Subject: Driverless rack carriers for the hospital stores, framework tender

Dear design office,

We buy for the region's public hospitals. Their central stores push about 2,000 wheel-less racks around by hand truck, and staff are getting hurt. We want a low automated vehicle that drives under a rack, lifts it and carries it away, with a top plate that turns so that the rack keeps its heading while the vehicle turns beneath it. The framework is for 200 vehicles a year.

A loaded rack weighs up to 300 kg, with its centre of gravity up to 500 mm above its underside and 50 mm off centre. It measures 1,100 x 800 mm and stands on four corner legs, with 1,000 x 700 mm clear between them. Its flat underside is 370 mm above the floor. The legs must rise at least 25 mm. A quarter turn of the plate may take 4 s.

The vehicle must turn on the spot in a 1,100 mm aisle, travel both ways at 0.8 m/s loaded, climb a 1 in 25 ramp, and cope with sills and dips of 5 mm. The stores are dry and dusty, 5 to 35 °C. Magnetic tape and 125 kHz floor tags are laid already. Our chargers (48 V, 20 A) touch the vehicle's left side with two contacts, one 38 mm above the other, centred 206 mm above the floor and 226 mm ahead of mid-length.

It must run 4 hours on a charge. One person must be able to change the battery without tools, and our technicians to change a drive unit on site within an hour. Our service hoists lift 150 kg. If a vehicle dies under a rack, we must be able to lower the rack and push the vehicle out with its own supply off. People share the aisles, so EN ISO 3691-4 applies.

The price ceiling is 14,000 euros. We understand you have sheet-metal, machining, welding and coating shops, and suppliers for castings, forgings, extrusions, plastics, rubber, gears, heat treatment and electronics.

Regards,
Regional Hospitals Procurement

**Design reasoning**

**What the racks and floors ask**

I estimate the vehicle at 110 kg. Adding every bought part may bring it to 126 kg, so I size for 426 kg, or 4,180 N. The hard cases are a tall load in an emergency stop, a load 50 mm to one side, and a floor that isn't flat.

**1. Drive wheels at mid-length, under the lift axis**

Two driven wheels turn the vehicle on the spot. With their axle at mid-length, the corners of the safety edges sweep hypot(212, 443) = 491 mm, a circle of 982 mm. An axle 280 mm aft would sweep hypot(212, 723) = 753 mm and block the aisle. A raised rack's legs stand hypot(350, 500) = 610 mm from the centre, so the vehicle turns beneath it with 119 mm to spare.

**2. Three-point support without springs**

- Sprung drive wheels lose. To press each wheel down with the 550 N worked out below, springs would carry 1,100 N of the 1,236 N that an empty vehicle weighs.
- Each drive wheel therefore shares a rocker with a rear castor, so its load follows the payload.
- Front castors bolted to the frame would make four rigid points, and a twisted floor would unload one drive wheel. They ride on a beam that swings across the vehicle instead.

The beam pivots 280 mm ahead of the axle, the rockers 170 mm behind it. The castors trail by 22 mm, so going forward the front ones touch the floor 258 mm ahead of the axle. With the weight at mid-length, they take 4,180 x 170/428 = 1,660 N and each rocker 1,260 N, of which its drive wheel gets 132/302, 550 N. In reverse each rocker takes 1,340 N and its drive wheel 88/258 of that, 460 N.

The beam swings 1.18 degrees each way, which allows one front castor 8.1 mm above the other. The rockers swing 3 degrees: 8.9 mm at the wheel and 5.8 mm at the castor.

The price is that the rockers alone resist a sideways moment. Wheel and castor of each bear on average about 215 mm from the centre line, so a load 50 mm to one side moves 2,943 x 50/430 = 342 N between them, and the lighter wheel keeps 400 N forward and 340 N in reverse.

**3. Keeping a tall rack upright**

The raised load's centre lies 906 mm up, 858 above the rocker pivots. With it 50 mm aft, the payload alone keeps the front castors on the floor up to 2,943 x 120/(300 x 858) = 1.37 m/s². The wheel brakes give 0.64 x 25 x 2/0.075 = 427 N, about 1.15 m/s² with rolling drag. A stronger brake would eat that margin.

An emergency stop with the load 50 mm forward puts about 1,300 N on each front castor. The beam, 15 mm plate and 44 mm deep, then sees 256 N m on 3,820 mm³ at its pivot hole, 67 MPa. The 8 mm castor seat is harder pressed: with its castor swung outward, 1,300 N x 69 mm on 728 mm³ gives 123 MPa of 235.

**4. Wheel drive**

Each 400 W servo drives a 25:1 wheel reducer: 1.27 x 25 x 0.9 = 28.6 N m, rated at 28, or 373 N at a 150 mm wheel. At 3,000 rpm that is 0.94 m/s. Even a start at 0.5 m/s² on the ramp would take 167 + 213 + about 60 = 440 N, against 746 N.

**5. Lifting inside 346 mm**

The plate rests at 346 mm, 24 below the rack, and rises 60 mm. A scissor would lie almost flat: with its arms at 10 degrees, 3,140 N needs a push of 17.8 kN. I use a central 32 x 5 ball screw and four posts that slide on fixed 30 mm rods and take the tilt.

Lifting 320 kg with 50 mm offset needs 3,140 N plus about 320 N of bush friction, against 4,700 N rated. A trapezoidal screw would hold itself, but couldn't be lowered without power. The ball screw should run back under a heavy rack once its motor's brake is released. When the legs stand, though, only the plate's own 200 N is left, or 200 x 5 mm/2π/30 = 0.005 N m at the motor. That will hardly turn it, so a hand drive must be added to wind the plate clear.

**6. Turning inside the flange**

A crossed roller bearing carries the plate's flange. A 20-tooth pinion drives a 100-tooth gear of module 1.5, both under the flange's skirt. Module 2 with the same tooth numbers would put the pinion's tips 142 mm from the axis, outside the 108 mm cavity. A belt round the flange would lie exposed above the deck.

The rack's inertia is about 46 kg m². Reaching 45 deg/s in 1 s takes 36 N m of the 80 rated. No cable crosses this joint, so it turns endlessly.

At its lowest the flange stays 20 mm above the deck, so it makes no shear with the deck's opening. But a finger needs 25 mm, and a hand 100 where the top plate leaves 56 (EN ISO 13854): a guard has to be found.

**7. People, power and a dead vehicle**

- A laser scanner sits in a slot at each end and reports to a two-channel safety relay. A trip stops the vehicle on its motors at 0.8 m/s², 0.55 m from full speed, or at 0.4 m/s² down a ramp, a rate that isn't in the model's notes yet, and the brakes close at rest. Pressure edges are the last guard, but a rack carried lengthwise stands 550 - 443 = 107 mm ahead of them. They yield 15 mm after switching, where a loaded brake stop from 0.3 m/s takes 0.3²/(2 x 1.15) = 39 mm. Deeper edges and a guard for the rack are needed.
- The 48 V, 20 Ah battery slides out behind a magnetic hatch. Its bolt and plugs work by hand.
- A pendant with its own 24 V releases the wheel brakes or the lift brake through changeover relays.
- The drivers stand on an aluminium panel that spreads their heat. There is no fan to draw in dust, and houses over the wheels keep out what the tyres throw.
- Fixed leads are tied into looms. The table's leads hang in loops with a radius of seven cable diameters, 56 mm for the thickest.

**8. Making 200 a year**

The price ceiling rules out a cast chassis, whose patterns 200 vehicles would have to carry. It also favours one 60 mm servo frame for all four motors, and one pivot design used three times.

- Frame, shell, beam, arms and pivot brackets: laser-cut S235, folded or welded. Welding distorts it, so the lift module's seat is a 4 mm pad, milled to 2.5 afterwards.
- Lift table and module base: laser-cut plate with milled seats.
- Posts, ram, flange and top plate: aluminium, to save weight.
- Gear and pinion: C45, hobbed and induction-hardened.
- Safety edges: sawn aluminium rail and extruded EPDM.
- Tyres: polyurethane moulded on to turned rims.
- Bought: motors, reducers, bearings, ball screw, belt, castors, battery, drivers, scanners and controls.

**9. Assembly and service**

1. Weld the frame, mill the pad, drill and tap the base plate, and coat.
2. Fit the scanners, edges, castor beam, floor sensors and fittings.
3. Fit the electrics panel, the controls and the battery bay.
4. Build the lift and turn module on the bench, lower it on two dowels and bolt it from below.
5. Lift each drive unit in from below on two dowels and four M6 screws. It leaves the same way.
6. Clip the cables, slide in the battery, then fit the deck and the top plate.

**10. Check against the brief**

- 300 kg, 500 mm high, 50 mm off centre: not shown yet. It is 1.37 against 1.15 m/s² at the brakes' nominal torque, but the reducers' losses help to brake, so no brake may give over 0.71 N m. Its maker must state the upper limit.
- Rack: met. Width 573 mm in 700; legs rise 406 - 370 = 36 mm.
- Quarter turn: met, 3 s with 1 s ramps.
- Aisle: met for a turn on the spot, 982 mm. With the rolling start of every loaded turn: to be tested.
- Speed: met both ways on the level, 0.94 m/s. Down a ramp the controller holds it to 0.5 m/s, under the 0.8 asked for: a question to the buyer.
- Ramp: a start at 0.5 m/s² would need a friction of 0.55 nose first, where I assume 0.6. Uphill in reverse with an off-centre load it would need at least 0.65, and the slope takes more weight off the drive wheels. A quick stop at 0.8 m/s² nose first downhill with such a load would be as critical. Where floor tags mark a ramp, the controller therefore starts at 0.1 m/s², and goes down at 0.5 m/s, slowing at 0.4 m/s² at most, in a quick stop too. That takes 167 + 43 + 60 = 270 N and 170 + 167 - 60 = 277 N, with about 290 N left on the lighter wheel: a friction of 277/(2 x 290) = 0.48. The entry must be within 30 degrees of square, or the beam runs out of swing. All this is to be tested on a dusty floor. The stop buttons and safety edges close the brakes at once, with 213 N at each wheel. Nose first with such a load, that shifts more weight forward than the gentler quick stop does, 427 + 60 = 487 N against 170 + 167 = 337 N. The lighter wheel then grips 0.6 x 290 = 174 N at most, so it slides, on the level as well as downhill. How far it runs and swerves must be worked out, and the speed cut to suit: to be tested too.
- Dips of 5 mm: met where their edges slope. Sills: rolling over them at speed is to be tested. A loaded start with both front castors against one needs about 1,250 N, more than the tyres grip: missed. After a stop there the controller backs off and crosses rolling: 0.3 m/s holds 19 J, and lifting the castors takes 8, or 10 with the load 50 mm forward. The knock on the edge takes its share too, so this is to be tested.
- Turning on the spot loaded: the castors need an estimated 121 N m, and at a friction of 0.6 the tyres give 0.6 x 2 x 460 N x 0.24 m = 132. To be tested. With the load 50 mm to one side, the lighter wheel allows only 0.6 x 2 x 340 N x 0.24 m = 98: missed. The controller can't tell where a load sits, so it starts every loaded turn rolling, and the castors swing round without scrubbing. That shifts the vehicle as it turns, and the aisle leaves (1,100 - 982)/2 = 59 mm on each side: to be tested.
- Charger contacts: met, 38 mm apart, centred 206 mm up and 226 mm ahead. Tape and tags: not shown; the sensors ride 30 and 44 mm up, to be checked against their reading ranges.
- Four hours: 960 Wh/220 W = 4.4 h when new, to be tested. Aged to 80% it lasts 3.5 h: missed. The battery must grow to 4 x 220/0.8 = 1,100 Wh.
- Battery change: met; the battery weighs 11.8 kg.
- Drive unit within an hour, and 35 °C: to be tested. Rescue by pendant: open until the plate has its hand drive, then to be tested.
- Mass: 110 to 126 kg estimated, under 150; to be weighed.
- EN ISO 3691-4: not shown, and to be tested. The scanners need proof of performance level d. Beside a rack the aisle leaves (1,100 - 800)/2 = 150 mm, not the 500 mm for escape, so the buyer must be asked how people are kept clear.
- Price: not costed. The laser-cut frame, common servos and repeated pivots serve it.

One more trade-off: the lift's brake holds through a toothed belt, so a broken belt lets the plate drop on to its buffers. A 5 N m spring-applied brake on the ball screw itself must hold the load's 3,140 N x 5 mm/2π = 2.5 N m, and a belt sensor must close it in mid-lift. The pendant must release it too, and show what the belt sensor reports: with the belt broken, nothing slows the plate, so the rack's legs must first be packed up from the floor.

**11. Falling plate: still open**

Holding the plate when the belt breaks: missed. Between the screw's lower end and the belt guard there are 57.5 - 32 = 25.5 mm, of which the end screw and its washer take 6.5. I still have to find a 5 N m brake that fits there, or make room for one. I also have to work out what takes its torque, where the belt sensor sits, and how the pendant releases the brake and shows what the sensor reports. The model that follows has none of these. They hold up its release, and so do the plate's hand drive, the guards at the plate and the rack, the deeper edges, the larger battery, and the tests of stops downhill and of brake stops on the level.

design.py (build123d, millimetres) builds the pieces and their assembly, and ends with product, the parts list, where each made piece names the folder of its shop programs. Its other words: bodies: what moves as one, the first standing still; joins: how the copies of a body hold; joints: a tree, each at 0 in the pose drawn; stops: copies that meet at the end of a range; couples: gears, screws, belts and cables; rolls: how it runs on the floor; cables: drawn only; order: each copy with the way it comes from, and how far; show: about six seconds of the product at work; along: threaded on before the wire is fixed; carries: the load of its use; yearly: how many are made in a year; spec: the ratings, loads, sizes and flows of such a product; turn: leaves its place by turning; drives: what moves each axis; tools: tool points with their payload; unit: two parts of one bought reducer or screw. Part 1 of 4:

FILE: design.py
"""Under-ride AGV for 300 kg with a lifting, turning plate. The speaker end (-y) is the front, the charging side (+x) the left."""

import math
import re
from functools import cache

from build123d import *


UP, DOWN, LEFT, RIGHT, FRONT, REAR = (0, 0, 1), (0, 0, -1), (1, 0, 0), (-1, 0, 0), (0, -1, 0), (0, 1, 0)
LOW, HIGH = (Align.CENTER, Align.CENTER, Align.MIN), (Align.CENTER, Align.CENTER, Align.MAX)
SIDES = (1, -1)  # left, right
CUT = Mode.SUBTRACT


def grid(x, y):
    return [(i * x, j * y) for i in SIDES for j in SIDES]


def ring(radius, count, start=0):
    return around(radius, [start + 360 * k / count for k in range(count)])


def around(radius, angles):
    return [(radius * math.cos(math.radians(a)), radius * math.sin(math.radians(a))) for a in angles]


def moved(points, origin):
    return [(origin[0] + x, origin[1] + y) for x, y in points]


def at(point, way=UP, across=None):
    """A place whose z axis points along way."""
    return Location(Plane(origin=point, z_dir=way, x_dir=across or (REAR if way[0] else LEFT)))


def on(points, z, way=UP, frame=Location()):
    return [frame * at((x, y, z), way) for x, y in points]


# Threads and fits
PITCH = {3: 0.5, 4: 0.7, 5: 0.8, 6: 1, 8: 1.25, 10: 1.5, 12: 1.75}
CLEAR = {3: 3.4, 4: 4.5, 5: 5.5, 6: 6.6, 8: 9, 10: 11, 12: 13.5}
CLINCH = {3: (4.2, 6.3, 1.5), 5: (6.4, 8.7, 2)}  # hole, body and height of a self-clinching nut
SINK = 2.24  # head of an ISO 10642 screw, in diameters
M5_BORE, M5_BORE_DEPTH = 9.5, 5.5  # counterbore for an M5 cap screw
SLIP = 0.02  # off the radius of a spigot in an H7 bore
PRESS = 0.04  # by which a plain bush is larger than its H7 seat
LEAD_IN = 0.5

# Shell
LENGTH, WIDTH, CORNER = 800, 540, 60
SKIRT_Z, DECK_Z, SKIN = 25, 280, 2
SIDE_X, END_Y = WIDTH / 2, LENGTH / 2
INNER_X, INNER_Y = SIDE_X - SKIN, END_Y - SKIN
FLOOR_Z, SLOT_TOP, SLOT_Y = 86, 156, 324
ARCH_R, ARCH_TOP = 83, 155
SEAM = 0.2  # butt weld above the right arch, ground flush
LIGHT_Z, LIGHT_H, LIGHT_X, LIGHT_Y = 198, 18, 163, 332
HATCH_Y, HATCH_W, HATCH_H, HATCH_R, HATCH_GAP = -207.5, 205, 120, 12, 1
HATCH_Z = FLOOR_Z + HATCH_H / 2
PULL_W, PULL_H, PULL_CUP, PULL_STUDS = 100, 20, (66, 15), [(-42, 0), (42, 0)]
ENDS = [Rot(0, 0, 180), Location()]  # front, rear
LEFT_WALL, RIGHT_WALL = Plane.YZ.offset(SIDE_X), Plane.YZ.offset(-SIDE_X)

# Deck
DECK_T, DECK_GAP, DECK_HOLE, DECK_EDGE = 3, 1, 270, 17
DECK_END_X, DECK_SIDE_Y, DECK_CLEAR = 101.5, 179, 5
DECK_CORNER = moved(around(CORNER - DECK_EDGE, [45]), (SIDE_X - CORNER, END_Y - CORNER))[0]
DECK_SCREWS = grid(*DECK_CORNER) + grid(DECK_END_X, END_Y - DECK_EDGE) + [(s * (SIDE_X - DECK_EDGE), k * DECK_SIDE_Y) for s in SIDES for k in (-1, 0, 1)]
RIM_T, RIM_W, RIM_TAB = 4, 12, 9  # ledge under the deck
RIM_Z = DECK_Z - DECK_T - RIM_T

# Fittings in the shell
CHARGE_AT, CHARGE_W, CHARGE_H, CHARGE_T = (-226, 206), 155, 62, 7
STRIP_L, STRIP_W, STRIP_T, STRIP_R, STRIP_PROUD = 144, 19, 5, 3, 0.5
STRIP_ROWS, STRIP_HOLES = [(0, 19), (0, -19)], [(-57.5, 0), (0, 0), (57.5, 0)]
STRIP_SCREWS = [p for row in STRIP_ROWS for p in moved(STRIP_HOLES, row)]
CHARGE_SCREWS, CHARGE_BORE, CHARGE_BORE_DEPTH, CHARGE_CHAMFER = [(-48, 0), (48, 0)], 16, 4.5, 1
LIVE_HOLE = 20  # air round the live nuts
DOCK_AT = (-129, 227)
BREAKER_AT, BREAKER_FACE, BREAKER_SCREWS = (142.5, 211), (18, 45), grid(17, 12.5)
BUTTONS = [(197.5, 246 - 31 * k) for k in range(3)]  # start, halt, reset
STOP_AT, STOP_TUBE, STOP_DEPTH, STOP_R, STOP_BACK, BUTTON_BACK = (279, 237), 60, 31, 8, 32, 34  # the mushroom stands 7 proud of the shell, and 2 when latched
SPEAKER_Z, SPEAKER_W, SPEAKER_T, SPEAKER_BACK, SPEAKER_SCREWS = 232, 78, 12, 48, grid(32, 32)
ANTENNA_X, ANTENNA_Z, SOCKET_FLANGE_T = 53, 254, 2
SCANNER_Y, SCANNER_FEET, SCANNER_LEAD_Z = 362, grid(38, 15), 16
SCANNER_SCREWS = moved(SCANNER_FEET, (0, SCANNER_Y))
SLOT_HOLES, DRAINS = [(-60, 104), (60, 104)], [(-147, -329), (147, -329)]
LENS_T, LENS_H, LENS_LAP = 3, 30, 6
EDGE_Z, EDGE_L, EDGE_CAP_T = 38, 420, 2
EDGE_SCREWS = [54 * k for k in range(-3, 4)]
EDGE_ANCHORS, ANCHOR_D = [-184, -135, 135, 184], 5  # screws from inside the skirt pin the rubber's foot, so that a glancing rub can't slide it
RAIL_L, RAIL_H, RAIL_D, RAIL_T, RAIL_MOUTH = 388, 25, 10, 2, 13  # C rail of a 25 mm safety edge
EDGE_LEAD_X, EDGE_LEAD_D, EDGE_HOLE = 202, 7, 12  # the lead leaves beyond the rail's end, so it never enters the rail
EDGE_LIP, EDGE_FLANK = (0.2, 16.5), [(2, 15.3), (19, 15.5), (38, 6.5)]  # the rubber's lip at the shell, and its flank as an arc
EDGE_D, EDGE_BEAD_R = 43, 4.5  # a round bead on its nose
RIBBON_X, RIBBON = 31, (4, 12)  # in the nose, where the first touch presses it
EDGE_HOLLOW = [(13, 12.5), (21, 11.8), (28, 9.5)]  # 15 of overtravel behind the ribbon

# Frame under the shell
PLATE_T = 6
UNDER_Z = FLOOR_Z - PLATE_T
RIB_Z = SKIRT_Z + 2
KEEL_X, KEEL_Y, KEEL_WINDOWS = 50, (-266, 296), [(y, 0) for y in (-230, -170)]  # the keels start behind the castor beam
BAY_X, BAY_Y, BULKHEAD_T = 176, 92, 4
BULKHEAD_INNER_X, BULKHEAD_KNEE = 120, 10
HOUSE_Z, HOUSE_NOTCH = 164, (76, 34)  # roof of a wheel house, and the way for its motor
GROMMETS, GROMMET_HOLE, GROMMET_BORE = [(148, 240), (186, 188), (232, 188)], 40, 32
TAB_W, TAB_D, TAB_Z, TAB_HOLES = 48, 14, 216.8, [(-18, 0), (18, 0)]  # the wheels' leads are clipped to these, in front of the upper grommets
TABS = [(s * GROMMETS[0][0], BAY_Y - TAB_D / 2) for s in SIDES]
LOOP_CLIP_AT = (126, 224)  # on a bulkhead: the fixed end of a cable loop that follows the lift
P_CLIP_T, P_CLIP_W, P_CLIP_REACH, P_CLIP_SPACER = 1.2, 10, 8, 10
SADDLE, SADDLE_T, SADDLE_W, SADDLE_FOOT = 30, 2, 12, 24
MOTOR_NOTCH_X, MOTOR_NOTCH_Y = 62, 42
BELT_WAY_X, BELT_WAY_Y = 42, (-42, 215)
LEAD_HOLE, FRONT_HOLE_AT, REAR_HOLE_AT, READER_HOLE_AT = 16, (-54, -312), (32, 312), (-32, -108)
HATCH_FRAME_T, HATCH_FRAME_W, HATCH_FRAME_H, HATCH_CLEAR = 3, 222, 134, (177, 118)
MAGNET_D, MAGNETS = 8, [(s * 95.5, z) for s in SIDES for z in (20, 94)]

# Castors, low twin wheels to fit under the base plate
CASTOR_X, CASTOR_Y, CASTOR_PLATE, CASTOR_HOLES = 197, 280, (90, 70), grid(35, 26)
CASTOR_D, CASTOR_W, CASTOR_TRAIL, CASTOR_PLATE_T, CASTOR_TRACK, WASHER_T = 63, 20, 22, 5, 16, 1.6
CASTORS = grid(CASTOR_X, CASTOR_Y)
FRONT_CASTOR_D = 50  # lower, to leave room for their beam and its swing
FRONT_CASTOR_Z = UNDER_Z - CASTOR_D + FRONT_CASTOR_D
CASTOR_SIZES = 2 * [(CASTOR_D, UNDER_Z), (FRONT_CASTOR_D, FRONT_CASTOR_Z)]  # wheel and height of each

# Servo motors and gearboxes of the 60 mm frame
SERVO, SPIGOT, SHAFT, SERVO_SCREWS, SERVO_FLANGE_T = 60, 50, 14, ring(35, 4, 45), 8
CASE_400, CASE_200, BRAKE_L, ENCODER_L, GEARBOX_L = 76, 56, 26, 18, 66
KEY, KEY_SEAT, KEY_WAY = 5, 3, 2.3  # DIN 6885
PLUG_L, PLUG_H, PLUG_D, ENCODER_PLUG_X, ENCODER_PLUG_L = 20, 12, 14, 16, 12
END_TAP = 14  # M5 in the end of a shaft
WHEEL_RATIO, LIFT_RATIO, TURN_RATIO = 25, 15, 50

# Drive wheels; heights count outward from the swing arm's outer face
WHEEL_D, TYRE_T, TYRE_CROWN = 150, 7, 1
AXLE_Z, ARM_T = WHEEL_D / 2, 12
ARM_X = CASTOR_X + ARM_T / 2
RIM_FROM, RIM_TO, HUB_R, HUB_TO, CAP_R, CAP_TO = 18, 56, 53, 61, 42, 66
RIM_SCREWS, RIM_BORE_DEPTH = ring(61, 6, 22), 10
WHEEL_RIM = [(HUB_R, RIM_FROM, 1), (WHEEL_D / 2 - TYRE_T, RIM_FROM), (WHEEL_D / 2 - TYRE_T, RIM_TO), (HUB_R, RIM_TO, LEAD_IN)]
HUB_PLUG_AT = around(33.5, [117])
SPINDLE_R, REDUCER_SCREWS, HUB_BEARINGS = 49, ring(42, 6), (20, 33)
AXLES = [at((s * ARM_X, 0, AXLE_Z), (s, 0, 0), (0, s, 0)) for s in SIDES]
DRIVE_MOTORS = [axle * Pos(0, 0, -ARM_T) for axle in AXLES]

# Rockers: each arm carries a drive wheel and a rear castor, and the body stands on their pivots and the castor beam's. The pivots lie well aft:
# the front castors stay down in an emergency stop with a tall load, and the drive wheels still take a quarter of the weight
PIVOT_Y, PIVOT_Z, PIVOT_D, SWING = 170, 48, 12, 3
SLEEVE_X, SLEEVE_D, SLEEVE_L, PIVOT_BUSH_D, PIVOT_BUSH_L, PIVOT_BUSH_FLANGE = 172, 26, 64, 14, 12, 1
PIVOT_SLEEVE = [(PIVOT_BUSH_D / 2, 0, 1), (SLEEVE_D / 2, 0, LEAD_IN), (SLEEVE_D / 2, SLEEVE_L, LEAD_IN), (PIVOT_BUSH_D / 2, SLEEVE_L, 1)]
LUG_R, END_PLAY, SLEEVE_HOLE = 18, 0.5, SLEEVE_D + 0.2
LUG_X = (SLEEVE_X - PIVOT_BUSH_FLANGE - END_PLAY - PLATE_T, SLEEVE_X + SLEEVE_L + PIVOT_BUSH_FLANGE + END_PLAY)
# Two lugs and a foot make a bracket, which is reamed in line on the bench, and dowelled and screwed under the base plate
PIVOT_FOOT, PIVOT_FOOT_SLOT, PIVOT_FOOT_Z = (92, 82), (48, -12), UNDER_Z - PLATE_T  # the slot's width, and where it starts
PIVOT_FOOT_HOLES, PIVOT_FOOT_DOWELS = grid(36.5, 32), [(s * 20, -29) for s in SIDES]
PIVOT_FEET = [(s * (SLEEVE_X + SLEEVE_L / 2), PIVOT_Y) for s in SIDES]
PIVOT_SCREWS, PIVOT_DOWELS = ([p for foot in PIVOT_FEET for p in moved(points, foot)] for points in (PIVOT_FOOT_HOLES, PIVOT_FOOT_DOWELS))
PIN_GRIP = LUG_X[1] + PLATE_T - LUG_X[0] + END_PLAY
CLIP_D, CLIP_T, CLIP_GROOVE = 9, 1.1, 1.2  # DIN 6799
PIN_R, PIN_HEAD = PIVOT_D / 2 - SLIP, 16
PIVOT_PIN = [(0, -3), (PIN_HEAD / 2, -3, LEAD_IN), (PIN_HEAD / 2, 0), (PIN_R, 0), (PIN_R, PIN_GRIP), (CLIP_D / 2, PIN_GRIP), (CLIP_D / 2, PIN_GRIP + CLIP_GROOVE),
             (PIN_R, PIN_GRIP + CLIP_GROOVE), (PIN_R, PIN_GRIP + 4, 1), (0, PIN_GRIP + 4)]
ARM_WAY, ARM_WAY_Y, CASTOR_WAY = ARM_T + 4, 205, (100, 80)  # openings in the frame for an arm and its castor
NOSE_Y, NOSE_H, SEAT_T = -BAY_Y - BULKHEAD_T, 22, 8
# The nose meets the front bulkhead at one end of the swing, the neck meets the end of its slot in the base plate at the other
NOSE_Z = PIVOT_Z + (UNDER_Z - PIVOT_Z) * math.cos(math.radians(SWING)) - (PIVOT_Y - NOSE_Y) * math.sin(math.radians(SWING))
NECK_Y = PIVOT_Y + (ARM_WAY_Y - PIVOT_Y) * math.cos(math.radians(SWING)) + (FLOOR_Z - PIVOT_Z) * math.sin(math.radians(SWING))
BELLY_Z, SEAT_Y, SEAT_Z = AXLE_Z - SPINDLE_R, CASTOR_Y - CASTOR_PLATE[1] / 2, UNDER_Z + SEAT_T
TOE_Y, TOE_Z, NECK_Z, NECK_BEVEL, THROAT_Z, BACK_Z, KNEE_Y, KNEE_R = 312, 96, 106, 14, 78, 70, 195, PIVOT_Z - BELLY_Z
ARM = [(0, BELLY_Z), (KNEE_Y, BELLY_Z), (KNEE_Y + KNEE_R, PIVOT_Z), (SEAT_Y, UNDER_Z), (SEAT_Y, SEAT_Z), (TOE_Y, SEAT_Z), (TOE_Y, TOE_Z), (SEAT_Y, NECK_Z),
       (NECK_Y + NECK_BEVEL, NECK_Z), (NECK_Y, NECK_Z - NECK_BEVEL), (NECK_Y, THROAT_Z), (NECK_Y - NECK_BEVEL, BACK_Z), (0, BACK_Z)]

# Castor beam: it carries both front castors and swings across the vehicle in a third bracket, so the body stands on three points
# and a twisted floor takes no load off a drive wheel
BEAM_AT, BEAM_T, BEAM_BELLY_X, BEAM_END_H, WELD_LAND = (0, -CASTOR_Y), 15, 20, 18, 8
BEAM_END_X = CASTOR_X - CASTOR_PLATE[0] / 2 - WELD_LAND  # the seat's weld runs round the beam's end, clear of the castor's plate
TONGUE_X, TONGUE_W = 104, 28  # each seat lies on the beam with a tongue, and butts against a step
BEAM_HALF = [(BEAM_BELLY_X, BELLY_Z), (BEAM_END_X, FRONT_CASTOR_Z - BEAM_END_H), (BEAM_END_X, FRONT_CASTOR_Z), (TONGUE_X, FRONT_CASTOR_Z), (TONGUE_X, BACK_Z)]
BEAM_SWING = round(math.degrees(math.asin((UNDER_Z - FRONT_CASTOR_Z - SEAT_T) / (CASTOR_X + CASTOR_PLATE[0] / 2))), 2)  # until a seat's tip meets the base plate
BEAM_SCREWS, BEAM_DOWELS = (moved([(-y, x) for x, y in points], BEAM_AT) for points in (PIVOT_FOOT_HOLES, PIVOT_FOOT_DOWELS))
BEAM_WASHER_T = 1  # the tips of these screws and dowels stay so far under the face that the battery slides on

# Plate, flange and posts, at their lowest: the flange stays 20 above the deck and never enters its opening
TOP_Z, TOP_D, TOP_T, TOP_SCREWS = 346, 480, 10, ring(115, 6, 90)
FLANGE_D, FLANGE_H = 260, 36
POSTS, POST_D = grid(70, 70), 50
TABLE_Z = TOP_Z - TOP_T - FLANGE_H
STROKE = 60

# Lift module
MODULE_T, MODULE_X, MODULE_Y, TAIL_X, TAIL_Y = 12, 111, 90, 62, 215
# It stands on a raised pad, which is milled flat in the welded frame, 7 inboard of the bulkheads; the frame is screwed down by the pad's ears meanwhile
SEAT_PAD_T, SEAT_PAD_STOCK, SEAT_PAD_Y, SEAT_PAD_LAND, MILLED_X = 4, 1.5, 88, 3, MODULE_X + 2
EAR_SCREWS, EAR, DOWEL_WAY = grid(130, 66), (44, 22), 10
MODULE_FOOT = FLOOR_Z + SEAT_PAD_T - SEAT_PAD_STOCK
MODULE_Z = MODULE_FOOT + MODULE_T
MODULE_BOLTS, DOWELS, DOWEL_D, DOWEL_L = grid(98, 76), [(98, 54), (-98, -54)], 8, 16
DOWEL_SEAT, DOWEL_CLOSE, DOWEL_SLIP = DOWEL_D - 0.03, DOWEL_D + 0.1, DOWEL_D + 0.4
ROD_D, ROD_L, ROD_SEAT, ROD_TAP, ROD_SCREW_WAY = 30, 180, 3, 30, 22
ROD_FLOAT = 0.2  # the rods stand on milled floors, and find their places in the posts before their screws are tightened from below
GUIDE_ROD = [(0, 0), (ROD_D / 2, 0, LEAD_IN), (ROD_D / 2, ROD_L, 1), (0, ROD_L)]
POST_L, POST_SPIGOT, POST_SPIGOT_L, POST_SEAT, POST_ROOM, POST_ROOM_L, POST_VENT = 195, 46, 2, 1.5, 32, 175, 3
BUSH_L, BUSH_PLAY, BUSH_RELIEF = 20, 0.08, 36  # the bushes are pressed in over a sizing pin
BUSHES = [(38, 21), (35, 112)]  # seat and shoulder of the lower and the upper bush, 91 apart
POST = [(BUSHES[0][0] / 2, 0, 1), (POST_D / 2, 0, 1), (POST_D / 2, POST_L, LEAD_IN), (POST_SPIGOT / 2 - SLIP, POST_L), (POST_SPIGOT / 2 - SLIP, POST_L + POST_SPIGOT_L, LEAD_IN),
        (6, POST_L + POST_SPIGOT_L), (6, POST_ROOM_L), (POST_ROOM / 2, POST_ROOM_L), (POST_ROOM / 2, BUSHES[1][1]), (BUSHES[1][0] / 2, BUSHES[1][1]),
        (BUSHES[1][0] / 2, BUSHES[1][1] - BUSH_L), (BUSH_RELIEF / 2, BUSHES[1][1] - BUSH_L - 2), (BUSH_RELIEF / 2, BUSHES[0][1]), (BUSHES[0][0] / 2, BUSHES[0][1])]
POST_Z = TABLE_Z + POST_SEAT - POST_SPIGOT_L - POST_L
BUFFER_T = POST_Z - MODULE_Z
SCREW_D, SCREW_LEAD, JOURNAL, SCREW_END = 32, 5, 20, 15
NUT_D, NUT_L, NUT_FLANGE, NUT_FLANGE_T, NUT_FLATS, NUT_SCREWS = 50, 52, 80, 12, 62, around(32.5, (45, 90, 135, 225, 270, 315))
NUT_Z = 148
SCREW_TOP = NUT_Z + NUT_L + STROKE
STOP_RING_T, STOP_RING_BORE, STOP_RING_SCREWS, STOP_RING_TAP = 8, 6, ring(10, 2), 12  # off the axis, so that starting jerks can't undo them
STOP_RING = [(STOP_RING_BORE / 2, 0), (22, 0, LEAD_IN), (22, STOP_RING_T, LEAD_IN), (STOP_RING_BORE / 2, STOP_RING_T)]
THRUST_D, THRUST_W = 47, 14  # 7204
HOUSING_D, HOUSING_H, HOUSING_SEAT, HOUSING_LIP, HOUSING_SCREWS, HOUSING_TAP = 80, 36, 2, 40, ring(32, 4, 45), 20
HOUSING_Z = MODULE_Z - HOUSING_SEAT
HOUSING = [(THRUST_D / 2, 0, 1), (HOUSING_D / 2 - SLIP, 0, LEAD_IN), (HOUSING_D / 2 - SLIP, HOUSING_H, 1), (HOUSING_LIP / 2, HOUSING_H, LEAD_IN),
           (HOUSING_LIP / 2, 2 * THRUST_W), (THRUST_D / 2, 2 * THRUST_W)]
RAM_SEAT, RAM_SCREWS, RAM_TAP = 1.5, NUT_SCREWS, 18  # the uneven pattern clocks the nut, so that its flats never face the limit switches
RAM_Z = NUT_Z + NUT_FLANGE_T
RAM_L = TABLE_Z + RAM_SEAT - RAM_Z
RAM = [(NUT_D / 2, 0, 1), (NUT_FLANGE / 2 - SLIP, 0, LEAD_IN), (NUT_FLANGE / 2 - SLIP, RAM_L, LEAD_IN), (NUT_D / 2, RAM_L, LEAD_IN)]
BELT_PITCH, BELT_W, BELT_TEETH, BIG_TEETH, SMALL_TEETH, BELT_Z = 5, 15, 100, 40, 20, MODULE_Z - 25  # HTD 5M
BELT_SPAN, BELT_TAKE_UP = 174.28, 6
JACK_Y, JACK_L, JACK_BAR, JACK_HOLES, JACK_SCREW_L = 120, 40, 16, [(-13, 0), (13, 0)], 40  # a screw in this block tightens the belt
JACK_BLOCK_SCREWS = moved(JACK_HOLES, (0, JACK_Y))
BIG_R, SMALL_R = (n * BELT_PITCH / (2 * math.pi) for n in (BIG_TEETH, SMALL_TEETH))
BELT_SLANT = math.asin((BIG_R - SMALL_R) / BELT_SPAN)
PULLEY_HUB_L, PULLEY_L, END_WASHER_T = 8, 28, 1.5
PULLEY_MID = (PULLEY_HUB_L + PULLEY_L) / 2
LIFT_UNIT, LIFT_SHAFT_L = at((0, BELT_SPAN, MODULE_Z), DOWN, RIGHT), 35
LIMIT_Y, LIMIT_W, LIMIT_T, LIMIT_H, LIMIT_SCREWS = -53, 44, 3, 130, [(-14, -76), (14, -76)]
LIMITS_Z = [NUT_Z + NUT_FLANGE_T / 2 + k * STROKE for k in (0, 1)]
PROXIMITY_L, PROXIMITY_GAP = 40, 1.3  # near enough for the nut's steel flange, too far for the aluminium ram

# Turn drive inside the flange
TABLE_D, TABLE_T, TABLE_BORE = 250, 12, 46
SLEW_D, SLEW_BORE, SLEW_W, SLEW_TRACK, SLEW_SEAT, SLEW_RELIEF = 120, 55, 15, 85, 2, 91
SLEW_OUTER_SCREWS, SLEW_INNER_SCREWS, SLEW_SINK = ring(52.5, 8), ring(32.5, 8), 5.4
SLEW_Z = TABLE_Z + TABLE_T - SLEW_SEAT
MODULE, GEAR_TEETH, PINION_TEETH, BACKLASH = 1.5, 100, 20, 0.06  # both hardened, and packed with grease under the flange's skirt
GEAR_BORE, GEAR_PILOT, GEAR_W, GEAR_SCREW_R = 124, 123.9, 13, 67.5
GEAR_SCREWS, ZERO_AT = ring(GEAR_SCREW_R, 6, 30), (-GEAR_SCREW_R, 0)
PINION_Y = MODULE * (GEAR_TEETH + PINION_TEETH) / 2
PINION_HUB, PINION_HUB_L, PINION_L, PINION_Z = 25, 9, 23, TABLE_Z + 4
TURN_UNIT, TURN_SHAFT_L = Pos(0, PINION_Y, TABLE_Z), 26
TURN_SHAFT = TURN_UNIT * Rot(0, 0, 180 / PINION_TEETH)
SKIRT_R, SKIRT_H, CAVITY_R, CAVITY_H, BOSS_R, PILOT_D, PILOT_H = TABLE_D / 2 + 1, 14, 108, 28, 38, DOWEL_CLOSE, 6
BOSS_H, SLEW_PILOT = SLEW_Z + SLEW_W - TABLE_Z, 3
GEAR_Z = TABLE_Z + CAVITY_H - GEAR_W
FLANGE_OUTSIDE = [(FLANGE_D / 2, 0, 1), (FLANGE_D / 2, FLANGE_H, 1), (0, FLANGE_H)]
FLANGE_INSIDE = [(0, BOSS_H - SLEW_PILOT), (SLEW_BORE / 2 - SLIP, BOSS_H - SLEW_PILOT, LEAD_IN), (SLEW_BORE / 2 - SLIP, BOSS_H), (BOSS_R, BOSS_H), (BOSS_R, BOSS_H + 1),
                 (GEAR_PILOT / 2, BOSS_H + 1), (GEAR_PILOT / 2, CAVITY_H), (CAVITY_R, CAVITY_H), (CAVITY_R, SKIRT_H), (SKIRT_R, SKIRT_H), (SKIRT_R, 0, LEAD_IN)]

# Battery and its bay
BATTERY_X, BATTERY_L, BATTERY_W, BATTERY_H = -195, 380, 170, 100
BATTERY_FACE = at((BATTERY_X, HATCH_Y, FLOOR_Z), RIGHT, FRONT)
GLANDS, GLAND_L, GLAND_D, GLAND_STUB = [(x, y) for y in (49, 21) for x in (43, 70)], 14, 16, 8
BATTERY_SOCKET_AT, BATTERY_SOCKET_L, BATTERY_BUTTON_AT = (43, 78), 10, (70, 78)
CASE_SCREW_L, CASE_SCREWS = 6, [at((78, 93, 0)), at((77, BATTERY_H, -50), REAR), at((63, BATTERY_H, -68), REAR)]
LATCH_X, LATCH_SCREWS, LATCH_RISE, LATCH_BOLT = -62, moved(grid(14, 28), (-62, 38)), 7, 8
PAD, PAD_SQUEEZE = (25, 16, 10), 3  # on the bay's end tab: it holds the battery against its bolt, and is pressed only over the last 3
BAY_W, BAY_H, BAY_FLANGE, BAY_TAB = BATTERY_W + 2 + SKIN, BATTERY_H + 3 + SKIN, 106, (120, 40)
BAY_END_X = BATTERY_X + BATTERY_L + PAD[2] - PAD_SQUEEZE
FLARE_L, FLARE_ANGLE, WALL_FLARE, ROOF_FLARE = 18, 20, (12, 81), (28, 50)  # lead-in tabs at the bay's mouth: where each starts, and its width
SHELF_Z = FLOOR_Z + BAY_H
BAY_SCREWS = [(x, HATCH_Y + s * 97) for x in (-125, 125) for s in SIDES]

# Electrics: place, size of the case, fixing holes and plugs
FOOT_T, SOCKET_H = 3, 8
PLUG_X, PLUG_ROWS, POWER_PLUG, PLUG_HOLES = -178, (-214, -268), (40, 36, 16), [(12, 0), (28, 0)]  # side by side in the hatch's opening
PLUG_STUDS = [p for y in PLUG_ROWS for p in moved(PLUG_HOLES, (PLUG_X, y))]
FUSE_AT, FUSE, FUSE_HOLES, FUSE_PLUGS = (-45, -269), (66, 24, 24), [(-39, 0), (39, 0)], [(16 * k - 24, 0) for k in range(4)]
CONTACTOR_D, CONTACTOR_H, CONTACTOR_HOLES, CONTACTOR_POLE, CONTACTOR_COIL = 50, 48, [(0, -33), (0, 33)], 12, (0, 17)
CHARGE_CONTACTOR_AT, MAIN_CONTACTOR_AT = (222, -150), (200, 205)
RESISTOR_AT, RESISTOR, RESISTOR_HOLES, RESISTOR_PLUGS = (200, 282), (16, 50, 16), [(0, -31), (0, 31)], [(0, -14), (0, 14)]
CHOPPER_AT, CHOPPER, CHOPPER_HOLES = (-195, 230), (40, 110, 30), [(0, -61), (0, 61)]
CONTROLLER_AT, CONTROLLER, CONTROLLER_HOLES = (-42, -204), (130, 84, 32), [(-71, 0), (71, 0)]
CONTROLLER_PLUGS = [(26 * k, y) for y in (-22, 22) for k in range(-2, 3)] + [(-52, 0)]
BOARD_AT, BOARD, BOARD_HOLES, STANDOFF_H = (108, -220), (130, 80, 1.6), grid(60, 35), 8  # well away from the deck's opening
BOARD_PLUGS = [(16 * k, y) for y in (-34, 34) for k in range(-3, 4)]
BOARD_Z = SHELF_Z + STANDOFF_H
PANEL_X, PANEL_Y, PANEL_T, PANEL_NOTCH, SPACER_H = 228, (128, 319), 6, (70, 222), 30  # it stands over the rear castors
PANEL_WAY_X, PANEL_WAY = 105, (28, 20)  # notches in its rear edge, for the leads from under the floor
PANEL_Z = FLOOR_Z + SPACER_H + PANEL_T
PANEL_SCREWS = [(s * x, y) for s in SIDES for x, y in ((221, 165), (221, 228), (135, 308))]
DRIVERS, DRIVER, DRIVER_HOLES = [(x, 215) for x in (-114, 114, 153, -153)], (34, 136, 70), [(0, -75), (0, 75)]
DRIVER_PLUGS = [(0, 18 * k - 52) for k in range(7)]  # motor, encoder, quick stop with torque off and brake supply, CAN in, CAN out, supply, brake
BRAKE_RELAYS, BRAKE_RELAY, BRAKE_RELAY_HOLES = [(s * 83, 182) for s in SIDES], (22, 66, 40), [(0, -39), (0, 39)]
BRAKE_RELAY_PLUGS = [(0, 13 * k) for k in range(-2, 3)]  # first brake, second brake, pendant, second driver, first driver
BUS_AT, BUS, BUS_HOLES, BUS_PLUGS = (0, 253), (130, 30, 28), [(-71, 0), (71, 0)], [(16 * k - 56, 0) for k in range(8)]
RELAY_AT, RELAY, RELAY_HOLES = (0, 296), (140, 44, 60), [(-76, 0), (76, 0)]
RELAY_PLUGS = [(17 * k - 60, y) for y in (-11, 11) for k in range(8)]
CONVERTER_AT, CONVERTER, CONVERTER_HOLES = (108, 360), (100, 64, 35), [(-56, 0), (56, 0)]
CONVERTER_PLUGS = [(18 * k, -16) for k in range(-2, 3)]
RADIO_AT, RADIO, RADIO_HOLES, RADIO_PLUGS = (-108, 352), (80, 44, 22), [(-46, 0), (46, 0)], [(-24, 0), (0, 0), (24, 0)]
READER_AT, READER, READER_HOLES = (0, -176), (80, 90, 36), [(0, -51), (0, 51)]
ROOF_Z = SLOT_TOP + SKIN
SHELF_STUDS = moved(FUSE_HOLES, FUSE_AT) + moved(CONTROLLER_HOLES, CONTROLLER_AT)
LEDGE_STUDS = moved(RADIO_HOLES, RADIO_AT) + moved(CONVERTER_HOLES, CONVERTER_AT)
PANEL_DEVICE_SCREWS = ([p for d in DRIVERS for p in moved(DRIVER_HOLES, d)] + moved(BUS_HOLES, BUS_AT) + moved(RELAY_HOLES, RELAY_AT)
                       + moved(CONTACTOR_HOLES, MAIN_CONTACTOR_AT) + moved(RESISTOR_HOLES, RESISTOR_AT) + moved(CHOPPER_HOLES, CHOPPER_AT)
                       + [p for r in BRAKE_RELAYS for p in moved(BRAKE_RELAY_HOLES, r)])
TAPE_Y, TAPE, TAPE_Z, TAPE_SCREWS = 333, (180, 17, 46), 30, [(-60, 55), (60, 55)]
TAPE_BRACKET_W, TAPE_BRACKET_Y, TAPE_BRACKET_Z, TAPE_BRACKET_SCREWS = 170, 298, 44, [(-72, 312), (72, 312)]
TAPE_NOTCH_X, TAPE_NOTCH_H = (-PIVOT_FOOT[1] / 2 - 3, -FRONT_HOLE_AT[0] + LEAD_HOLE / 2 + 3), 7
GUARD_W, GUARD_Y, GUARD_Z, GUARD_FLANGE = 98, (-51, 227), 31, 23
GUARD_SCREWS = [(x, y) for x in (-30, 30) for y in (GUARD_Y[0] - 14, GUARD_Y[1] + 14)]


def both_ends(points):
    return [(-x, -y) for x, y in points] + points


LEAD_HOLES = [FRONT_HOLE_AT, REAR_HOLE_AT, READER_HOLE_AT]
BASE_DOWELS = DOWELS + PIVOT_DOWELS + BEAM_DOWELS
FLOOR_SCREWS = moved(CONTACTOR_HOLES, CHARGE_CONTACTOR_AT)
BASE_TAPS = {6: BEAM_SCREWS + PIVOT_SCREWS, 3: both_ends(SCANNER_SCREWS), 4: GUARD_SCREWS + both_ends(TAPE_BRACKET_SCREWS) + FLOOR_SCREWS,
             5: BAY_SCREWS + PANEL_SCREWS + moved(READER_HOLES, READER_AT)}


# ---------------------------------------------------------------- sketches that several pieces share

def corners(profile):
    """The points of a closed (r, z) profile; a third number chamfers that corner."""
    points = []
    for k, (r, z, *size) in enumerate(profile):
        if not size:
            points.append((r, z))
            continue
        for other in (profile[k - 1], profile[(k + 1) % len(profile)]):
            length = math.dist((r, z), other[:2])
            points.append((r + size[0] * (other[0] - r) / length, z + size[0] * (other[1] - z) / length))
    return points


def half_section(profile):
    with BuildSketch(Plane.XZ) as section:
        with BuildLine():
            Polyline(*corners(profile), close=True)
        make_face()
    return section.sketch


def bent(plane, thickness, radius, *points):
    """The section of a sheet whose middle runs through the points, with this inside radius."""
    with BuildSketch(plane) as section:
        with BuildLine():
            FilletPolyline(*points, radius=radius + thickness / 2)
        trace(line_width=thickness)
    return section.sketch


def body_plan(inset, z=0):
    with BuildSketch(Plane.XY.offset(z)) as plan:
        RectangleRounded(WIDTH - 2 * inset, LENGTH - 2 * inset, CORNER - inset)
    return plan.sketch


def tangent_outline(circles):
    """The band round circles (x, y, r) that are listed anticlockwise."""
    spans = []
    for (x0, y0, r0), (x1, y1, r1) in zip(circles, circles[1:] + circles[:1]):
        spans.append(math.degrees(math.atan2(y1 - y0, x1 - x0) - math.acos((r0 - r1) / math.hypot(x1 - x0, y1 - y0))))
    with BuildSketch() as outline:
        with BuildLine():
            for k, (x, y, r) in enumerate(circles):
                CenterArc((x, y), r, spans[k - 1], (spans[k] - spans[k - 1]) % 360)
                *centre, next_r = circles[(k + 1) % len(circles)]
                Line(moved(around(r, [spans[k]]), (x, y))[0], moved(around(next_r, [spans[k]]), centre)[0])
        make_face()
    return outline.sketch


def spur_outline(teeth, z):
    """Involute teeth of 20 degrees, the first one on +x."""
    pitch_r = MODULE * teeth / 2
    base_r, tip_r, root_r = pitch_r * math.cos(math.radians(20)), pitch_r + MODULE, pitch_r - 1.25 * MODULE
    involute = lambda r: math.tan(math.acos(base_r / r)) - math.acos(base_r / r)
    half = lambda r: math.degrees((math.pi * MODULE / 2 - BACKLASH) / (2 * pitch_r) + involute(pitch_r) - involute(max(r, base_r)))
    radii = (max(root_r, base_r), pitch_r, tip_r)
    with BuildSketch(Plane.XY.offset(z)) as outline:
        with BuildLine():
            for k in range(teeth):
                a, step = 360 * k / teeth, 360 / teeth
                for s in SIDES:
                    ThreePointArc(*[around(r, [a + s * half(r)])[0] for r in radii])
                    if root_r < base_r:
                        Line(*[around(r, [a + s * half(r)])[0] for r in (root_r, base_r)])
                ThreePointArc(*around(tip_r, [a - half(tip_r), a, a + half(tip_r)]))
                ThreePointArc(*around(root_r, [a + half(root_r), a + step / 2, a + step - half(root_r)]))
        make_face()
    return outline.sketch


def edge_outline():
    root, crease = (EDGE_LIP[0], 0), (EDGE_D - EDGE_BEAD_R, EDGE_BEAD_R)
    with BuildSketch() as outline:
        with BuildLine():
            Polyline((EDGE_D, 0), root, EDGE_LIP, EDGE_FLANK[0])
            ThreePointArc(*EDGE_FLANK)
            Line(EDGE_FLANK[-1], crease)
            RadiusArc(crease, (EDGE_D, 0), EDGE_BEAD_R)
        make_face()
        mirror(about=Plane.XZ)
    return outline.sketch


def servo_section(z):
    """The 60 mm frame with its corners hollowed for the flange screws."""
    with BuildSketch(Plane.XY.offset(z)) as section:
        Rectangle(SERVO, SERVO)
        with Locations(*grid(30.5, 30.5)):
            RectangleRounded(22, 22, 5, mode=CUT)
    return section.sketch


def key_seat(shaft, z, length):
    """The outline of a key on the floor of its seat, on the +x side of a shaft."""
    with BuildSketch(Plane.YZ.offset(shaft / 2 - KEY_SEAT)) as seat:
        with Locations((0, z)):
            SlotOverall(length, KEY, rotation=90)
    return seat.sketch


def keyed_bore(shaft, z):
    with BuildSketch(Plane.XY.offset(z)) as bore:
        Circle(shaft / 2)
        Rectangle(shaft / 2 + KEY_WAY, KEY, align=(Align.MIN, Align.CENTER))
    return bore.sketch


# ---------------------------------------------------------------- frame and covers

@cache
def make_shell():
    with BuildPart() as shell:
        extrude(body_plan(0, SKIRT_Z), amount=DECK_Z - SKIRT_Z)
        extrude(body_plan(SKIN, SKIRT_Z), amount=DECK_Z - SKIRT_Z, mode=CUT)
        with Locations(*[(0, s * END_Y) for s in SIDES]):  # scanner slots, and the skirts under them
            Box(2 * WIDTH, 2 * (END_Y - SLOT_Y), SLOT_TOP, align=LOW, mode=CUT)
        with Locations(*[(x, y, LIGHT_Z) for x, y in grid(SIDE_X, END_Y)]):  # windows of the corner lights
            Box(2 * (SIDE_X - LIGHT_X), 2 * (END_Y - LIGHT_Y), LIGHT_H, mode=CUT)
        with BuildSketch(Plane.YZ):  # wheel arches
            SlotOverall(2 * ARCH_TOP, 2 * ARCH_R, rotation=90)
        extrude(amount=WIDTH, both=True, mode=CUT)
        with BuildSketch(LEFT_WALL):
            with Locations(*moved(STRIP_SCREWS, CHARGE_AT)):
                Circle(LIVE_HOLE / 2)
            with Locations(*moved(CHARGE_SCREWS, CHARGE_AT)):
                Circle(CLINCH[5][0] / 2)
            with Locations(DOCK_AT):
                Circle(12.5 / 2)
            with Locations(BREAKER_AT):
                Rectangle(BREAKER_FACE[0] + 0.6, BREAKER_FACE[1] + 0.6)
                with Locations(*BREAKER_SCREWS):
                    Circle(CLEAR[3] / 2)
            with Locations(*BUTTONS):
                Circle(22.5 / 2)
            with Locations(STOP_AT):
                RectangleRounded(STOP_TUBE - 2 * SKIN, STOP_TUBE - 2 * SKIN, STOP_R)
        extrude(amount=-SKIN, mode=CUT)
        with BuildSketch(RIGHT_WALL):
            with Locations((HATCH_Y, HATCH_Z)):
                RectangleRounded(HATCH_W, HATCH_H, HATCH_R)
            with Locations(STOP_AT):
                RectangleRounded(STOP_TUBE - 2 * SKIN, STOP_TUBE - 2 * SKIN, STOP_R)
            Rectangle(SEAM, 2 * DECK_Z)
        extrude(amount=SKIN, mode=CUT)
        with BuildSketch(Plane.XZ.offset(END_Y)):  # front
            with Locations((0, SPEAKER_Z)):
                Circle(SPEAKER_BACK / 2 + 0.5)
                with Locations(*SPEAKER_SCREWS):
                    Circle(CLEAR[4] / 2)
        extrude(amount=-SKIN, mode=CUT)
        with BuildSketch(Plane.XZ.offset(-END_Y)):  # rear
            with Locations(*[(s * ANTENNA_X, ANTENNA_Z) for s in SIDES]):
                Circle(12.5 / 2)
            with Locations((0, ANTENNA_Z)):
                Circle(16.5 / 2)
        extrude(amount=SKIN, mode=CUT)
    return shell.part


@cache
def make_skirt():
    """The band under a scanner slot; its butt welds to the shell are ground flush."""
    middle = SIDE_X - SKIN / 2, END_Y - SKIN / 2
    with BuildPart() as skirt:
        extrude(bent(Plane.XY.offset(SKIRT_Z), SKIN, CORNER - SKIN, (middle[0], SLOT_Y), middle, (-middle[0], middle[1]), (-middle[0], SLOT_Y)), amount=FLOOR_Z - SKIRT_Z, dir=UP)
        with BuildSketch(Plane.XZ.offset(-END_Y)):
            with Locations((EDGE_LEAD_X, EDGE_Z)):
                Circle(EDGE_HOLE / 2)
            with Locations(*[(x, EDGE_Z) for x in EDGE_SCREWS]):
                Circle(CLINCH[3][0] / 2)
            with Locations(*[(x, EDGE_Z) for x in EDGE_ANCHORS]):
                Circle(CLINCH[ANCHOR_D][0] / 2)
        extrude(amount=SKIN, mode=CUT)
    return skirt.part


@cache
def make_base_plate():
    with BuildPart() as plate:
        extrude(body_plan(SKIN), amount=PLATE_T)
        with BuildSketch():
            with Locations(*[(s * SIDE_X, 0) for s in SIDES]):  # wheel bays, and room for the drive motors
                Rectangle(2 * (SIDE_X - BAY_X), 2 * (BAY_Y + BULKHEAD_T))
                RectangleRounded(2 * (SIDE_X - MOTOR_NOTCH_X), 2 * MOTOR_NOTCH_Y, 10)
            with Locations((0, sum(BELT_WAY_Y) / 2)):
                RectangleRounded(2 * BELT_WAY_X, BELT_WAY_Y[1] - BELT_WAY_Y[0], 15)
            with Locations(*CASTORS[::2]):  # the rear castors ride on the arms
                RectangleRounded(*CASTOR_WAY, 5)
                Rectangle(ARM_WAY, CASTOR_Y - ARM_WAY_Y, align=(Align.CENTER, Align.MAX))
            for points, d in ((MODULE_BOLTS, CLEAR[10]), (POSTS, ROD_SCREW_WAY), (BASE_DOWELS, DOWEL_SEAT), (EAR_SCREWS, CLEAR[6]), (DRAINS, 6), (LEAD_HOLES, LEAD_HOLE),
                              ([(BATTERY_X - LATCH_RISE, HATCH_Y - LATCH_X)], LATCH_BOLT + 1), *((points, d) for d, points in BASE_TAPS.items())):
                with Locations(*points):
                    Circle(d / 2)
        extrude(amount=PLATE_T, mode=CUT)
    return plate.part


@cache
def make_seat_pad():
    """Lies round the belt's way and the motors' notches, and leaves a land beside them for its stitch welds."""
    x, y, inner, nx, ny = MODULE_X, SEAT_PAD_Y, BELT_WAY_X + SEAT_PAD_LAND, MOTOR_NOTCH_X - SEAT_PAD_LAND, MOTOR_NOTCH_Y + SEAT_PAD_LAND
    half = [(x, -y), (x, -ny), (nx, -ny), (nx, ny), (x, ny), (x, y), (inner, y), (inner, -ny)]
    with BuildPart() as pad:
        with BuildSketch() as outline:
            Polygon(*half, *[(-px, py) for px, py in half[::-1]], align=None)
            fillet(outline.vertices(), 4)
            with Locations(*EAR_SCREWS):
                RectangleRounded(*EAR, 2)
            for points, d in ((MODULE_BOLTS, CLEAR[10]), (POSTS, ROD_SCREW_WAY), (DOWELS, DOWEL_WAY), (EAR_SCREWS, CLEAR[6])):
                with Locations(*points):
                    Circle(d / 2, mode=CUT)
        extrude(amount=SEAT_PAD_T)
        with Locations((0, 0, SEAT_PAD_T)):
            Box(2 * MILLED_X, 2 * y, SEAT_PAD_STOCK, align=HIGH, mode=CUT)
    return pad.part


@cache
def make_keel():
    with BuildPart() as keel:
        with BuildSketch() as outline:
            with Locations((sum(KEEL_Y) / 2, 0)):
                Rectangle(KEEL_Y[1] - KEEL_Y[0], UNDER_Z - RIB_Z)
            chamfer(outline.vertices().group_by(Axis.Y)[0], 30)
            with Locations(*KEEL_WINDOWS):
                Circle(12, mode=CUT)
        extrude(amount=PLATE_T)
    return keel.part


@cache
def make_bulkhead():
    """Its slot slides on to the base plate from the side."""
    foot, slot_top = KEEL_X + PLATE_T, FLOOR_Z + 0.5
    with BuildPart() as bulkhead:
        with BuildSketch():
            Polygon((foot, RIB_Z), (INNER_X, RIB_Z), (INNER_X, RIM_Z), (BULKHEAD_INNER_X + BULKHEAD_KNEE, RIM_Z), (BULKHEAD_INNER_X, RIM_Z - BULKHEAD_KNEE),
                    (BULKHEAD_INNER_X, slot_top), (BAY_X, slot_top), (BAY_X, UNDER_Z), (foot, UNDER_Z), align=None)
            with Locations(*GROMMETS):
                Circle(GROMMET_HOLE / 2, mode=CUT)
            with Locations((CASTOR_X, UNDER_Z)):  # the arm's way
                Rectangle(ARM_WAY, UNDER_Z, align=(Align.CENTER, Align.MAX), mode=CUT)
            with Locations(LOOP_CLIP_AT):
                Circle(4 / 2, mode=CUT)
        extrude(amount=BULKHEAD_T / 2, both=True)
    return bulkhead.part

@cache
def make_wheel_house():
    """Keeps what the tyre throws out of the machine room."""
    x, z = BAY_X - SKIN / 2, HOUSE_Z - SKIN / 2
    with BuildPart() as house:
        extrude(bent(Plane.XZ, SKIN, SKIN, (x, FLOOR_Z), (x, z), (INNER_X, z)), amount=BAY_Y, both=True)
        with BuildSketch(Plane.YZ.offset(BAY_X)):
            with Locations((0, FLOOR_Z)):
                RectangleRounded(HOUSE_NOTCH[0], 2 * HOUSE_NOTCH[1], 5)
        extrude(amount=-SKIN, mode=CUT)
    return house.part


@cache
def make_slot_wall():
    """Back and roof of a scanner slot."""
    y, z = SLOT_Y - SKIN / 2, SLOT_TOP + SKIN / 2
    with BuildPart() as wall:
        extrude(bent(Plane.YZ, SKIN, SKIN, (y, FLOOR_Z), (y, z), (INNER_Y, z)), amount=INNER_X, both=True)
        extrude(body_plan(SKIN), amount=DECK_Z, mode=Mode.INTERSECT)
        with BuildSketch(Plane.XZ.offset(-SLOT_Y)):
            with Locations(*SLOT_HOLES):
                Circle(3)
            with Locations((0, FLOOR_Z + SCANNER_LEAD_Z)):
                Circle(LEAD_HOLE / 2)
        extrude(amount=SKIN, mode=CUT)
        with BuildSketch(Plane.XY.offset(SLOT_TOP)):
            with Locations(*SCANNER_SCREWS):  # the driver reaches the scanner's screws through these
                Circle(5)
            with Locations(*LEDGE_STUDS):
                Circle(4 / 2)
        extrude(amount=SKIN, mode=CUT)
    return wall.part


@cache
def make_deck_rim():
    with BuildPart() as rim:
        extrude(body_plan(SKIN), amount=RIM_T)
        extrude(body_plan(SKIN + RIM_W), amount=RIM_T, mode=CUT)
        with Locations(*DECK_SCREWS):
            Cylinder(RIM_TAB, RIM_T, align=LOW)
            Cylinder(4 / 2, RIM_T, align=LOW, mode=CUT)
    return rim.part


@cache
def make_clip_tab():
    with BuildPart() as tab:
        Box(TAB_W, TAB_D, PLATE_T, align=LOW)
        with Locations(*TAB_HOLES):
            Hole(4 / 2)
    return tab.part


@cache
def make_hatch_frame():
    foot = (Align.CENTER, Align.MIN)
    with BuildPart() as frame:
        with BuildSketch() as outline:
            Rectangle(HATCH_FRAME_W, HATCH_FRAME_H, align=foot)
            Rectangle(*HATCH_CLEAR, align=foot, mode=CUT)
            fillet(outline.vertices().filter_by(lambda v: v.Y > 1), 4)
            with Locations(*MAGNETS):
                Circle(MAGNET_D / 2 + 0.2, mode=CUT)
        extrude(amount=HATCH_FRAME_T)
    return frame.part


@cache
def make_stop_pocket():
    with BuildPart() as pocket:
        with BuildSketch():
            RectangleRounded(STOP_TUBE, STOP_TUBE, 2 * SKIN)
            RectangleRounded(STOP_TUBE - 2 * SKIN, STOP_TUBE - 2 * SKIN, SKIN, mode=CUT)
        extrude(amount=STOP_DEPTH)
    return pocket.part


@cache
def make_stop_plate():
    with BuildPart() as plate:
        with BuildSketch():
            RectangleRounded(STOP_TUBE, STOP_TUBE, 2 * SKIN)
            Circle(22.5 / 2, mode=CUT)
        extrude(amount=SKIN)
    return plate.part


@cache
def make_deck():
    with BuildPart() as deck:
        extrude(body_plan(SKIN + DECK_GAP), amount=DECK_T)
        Hole(DECK_HOLE / 2)
        with Locations(*on(DECK_SCREWS, DECK_T)):
            CounterSinkHole(DECK_CLEAR / 2, SINK * 4 / 2, counter_sink_angle=90)
    return deck.part


@cache
def make_hatch():
    with BuildPart() as hatch:
        with BuildSketch():
            RectangleRounded(HATCH_W - 2 * HATCH_GAP, HATCH_H - 2 * HATCH_GAP, HATCH_R - HATCH_GAP)
            Rectangle(PULL_CUP[0] + 0.6, PULL_CUP[1] + 0.6, mode=CUT)
            with Locations(*PULL_STUDS):
                Circle(CLEAR[4] / 2, mode=CUT)
        extrude(amount=SKIN)
    return hatch.part


@cache
def make_lens():
    """About the centre of the shell's corner."""
    radius = CORNER - SKIN - LENS_T
    middle = radius + LENS_T / 2
    path = (middle, LIGHT_Y - LENS_LAP - END_Y + CORNER), (middle, middle), (LIGHT_X - LENS_LAP - SIDE_X + CORNER, middle)
    with BuildPart() as lens:
        extrude(bent(Plane.XY, LENS_T, radius, *path), amount=LENS_H / 2, both=True)
    return lens.part


@cache
def make_edge_rail():
    """x points away from the shell, z runs along it."""
    back = (Align.MIN, Align.CENTER)
    with BuildPart() as rail:
        with BuildSketch():
            Rectangle(RAIL_D, RAIL_H, align=back)
            with Locations((RAIL_T, 0)):
                Rectangle(RAIL_D - 2 * RAIL_T, RAIL_H - 2 * RAIL_T, align=back, mode=CUT)
                Rectangle(RAIL_D, RAIL_MOUTH, align=back, mode=CUT)
        extrude(amount=RAIL_L / 2, both=True)
        with BuildSketch(Plane.YZ):
            with Locations(*[(0, z) for z in EDGE_SCREWS]):
                Circle(CLEAR[3] / 2)
            with Locations(*[(0, z) for z in EDGE_ANCHORS]):
                Circle(CLEAR[ANCHOR_D] / 2)
        extrude(amount=RAIL_T, mode=CUT)
    return rail.part


def edge_section():
    """The rubber: lips over the rail, a T foot in it, a hollow that cushions, and a chamber for the switch ribbon."""
    play, foot_x = 0.2, RAIL_T + 2.5
    with BuildSketch() as section:
        add(edge_outline())
        Rectangle(2 * (RAIL_D + play), RAIL_H + 2 * play, mode=CUT)
        with Locations((foot_x, 0)):
            Rectangle(RAIL_D - RAIL_T - play - foot_x, RAIL_H - 2 * RAIL_T - 2 * play, align=(Align.MIN, Align.CENTER))
            Rectangle(RAIL_D, RAIL_MOUTH - 2 * play, align=(Align.MIN, Align.CENTER))
        with Locations((RIBBON_X, 0)):
            Rectangle(RIBBON[0] + play, RIBBON[1] + 2 * play, align=(Align.MIN, Align.CENTER), mode=CUT)
        with BuildLine():
            for s in SIDES:
                ThreePointArc(*[(x, s * y) for x, y in EDGE_HOLLOW])
            for x, y in (EDGE_HOLLOW[0], EDGE_HOLLOW[-1]):
                Line((x, -y), (x, y))
        make_face(mode=CUT)
    return section.sketch


@cache
def make_edge_rubber():
    with BuildPart() as rubber:
        extrude(edge_section(), amount=EDGE_L / 2, both=True)
        with BuildSketch(Plane.YZ):
            with Locations((0, EDGE_LEAD_X)):
                Circle(EDGE_LEAD_D / 2)
        extrude(amount=RIBBON_X + 1, mode=CUT)
        with BuildSketch(Plane.YZ):
            with Locations(*[(0, z) for z in EDGE_ANCHORS]):
                Circle(ANCHOR_D / 2)
        extrude(amount=EDGE_HOLLOW[0][0] + 1, mode=CUT)
    return rubber.part


@cache
def make_edge_cap():
    with BuildPart() as cap:
        extrude(edge_outline(), amount=EDGE_CAP_T)
    return cap.part


@cache
def make_charge_insulator():
    with BuildPart() as insulator:
        with BuildSketch():
            RectangleRounded(CHARGE_W, CHARGE_H, 3)
        extrude(amount=CHARGE_T)
        chamfer(insulator.faces().sort_by(Axis.Z)[-1].edges(), CHARGE_CHAMFER)
        with BuildSketch(Plane.XY.offset(CHARGE_T)):
            with Locations(*STRIP_ROWS):
                RectangleRounded(STRIP_L + 0.4, STRIP_W + 0.4, STRIP_R + 0.2)
        extrude(amount=STRIP_PROUD - STRIP_T, mode=CUT)
        with Locations(*STRIP_SCREWS):
            Hole(CLEAR[6] / 2)
        with Locations(*on(CHARGE_SCREWS, CHARGE_T)):
            CounterBoreHole(CLEAR[5] / 2, CHARGE_BORE / 2, CHARGE_BORE_DEPTH)
    return insulator.part


@cache
def make_contact_strip():
    with BuildPart() as strip:
        with BuildSketch():
            RectangleRounded(STRIP_L, STRIP_W, STRIP_R)
        extrude(amount=STRIP_T)
        with Locations(*on(STRIP_HOLES, STRIP_T)):
            CounterSinkHole(CLEAR[6] / 2, SINK * 6 / 2, counter_sink_angle=90)
    return strip.part


SHELF_HOLES = {d: moved(points, (0, -HATCH_Y)) for d, points in ((4, SHELF_STUDS), (3, PLUG_STUDS), (CLINCH[3][0], moved(BOARD_HOLES, BOARD_AT)))}


def flare(plane, middle):
    """The section of a lead-in tab, on the wall whose middle lies at that height of the plane."""
    root = (BATTERY_X - SKIN, middle)
    return bent(plane, SKIN, SKIN, (BATTERY_X, middle), root, *moved(around(FLARE_L, [180 - math.copysign(FLARE_ANGLE, middle)]), root))


@cache
def make_battery_bay():
    """A tunnel that guides the battery, stops it with a tab, and carries the controls on its roof."""
    y, low, high, end = BAY_W / 2, SKIN / 2, BAY_H - SKIN / 2, BAY_END_X - 2 * SKIN
    with BuildPart() as bay:
        extrude(bent(Plane.YZ.offset(BATTERY_X), SKIN, SKIN, (-BAY_FLANGE, low), (-y, low), (-y, high), (y, high), (y, low), (BAY_FLANGE, low)), amount=end - BATTERY_X, dir=LEFT)
        extrude(bent(Plane.XZ, SKIN, SKIN, (end, high), (BAY_END_X + low, high), (BAY_END_X + low, BAY_H - BAY_TAB[1])), amount=BAY_TAB[0] / 2, both=True)
        for s in SIDES:
            extrude(flare(Plane.XY.offset(WALL_FLARE[0]), s * y), amount=WALL_FLARE[1], dir=UP)
        extrude(flare(Plane.XZ.offset(-ROOF_FLARE[0]), high), amount=ROOF_FLARE[1], dir=REAR)
        for (x, _), way in ((FRONT_HOLE_AT, FRONT), (READER_HOLE_AT, REAR)):  # cable notches
            with BuildSketch(Plane.XZ):
                with Locations((x, 0)):
                    RectangleRounded(24, 44, 5)
            extrude(amount=BAY_FLANGE, dir=way, mode=CUT)
        with BuildSketch(Plane.XZ):
            with Locations(*[(x, BAY_H / 2) for x in (-125, 55, 125)]):  # vents
                RectangleRounded(50, 56, 10)
        extrude(amount=BAY_FLANGE, both=True, mode=CUT)
        with Locations(*moved(BAY_SCREWS, (0, -HATCH_Y))):
            Hole(CLEAR[5] / 2)
        for d, points in SHELF_HOLES.items():
            with Locations(*points):
                Hole(d / 2)
    return bay.part


@cache
def make_battery_pad():
    with BuildPart() as pad:
        Box(*PAD, align=LOW)
    return pad.part


@cache
def make_panel():
    x, (y0, y1), (nx, ny) = PANEL_X, PANEL_Y, PANEL_NOTCH
    with BuildPart() as panel:
        with BuildSketch() as outline:
            Polygon((-x, y0), (-nx, y0), (-nx, ny), (nx, ny), (nx, y0), (x, y0), (x, y1), (-x, y1), align=None)
            with Locations(*[(s * PANEL_WAY_X, y1) for s in SIDES]):
                Rectangle(*PANEL_WAY, align=(Align.CENTER, Align.MAX), mode=CUT)
            fillet(outline.vertices(), 4)
            with Locations(*PANEL_SCREWS):
                Circle(CLEAR[5] / 2, mode=CUT)
            with Locations(*PANEL_DEVICE_SCREWS):
                Circle(4 / 2, mode=CUT)
        extrude(amount=PANEL_T)
    return panel.part
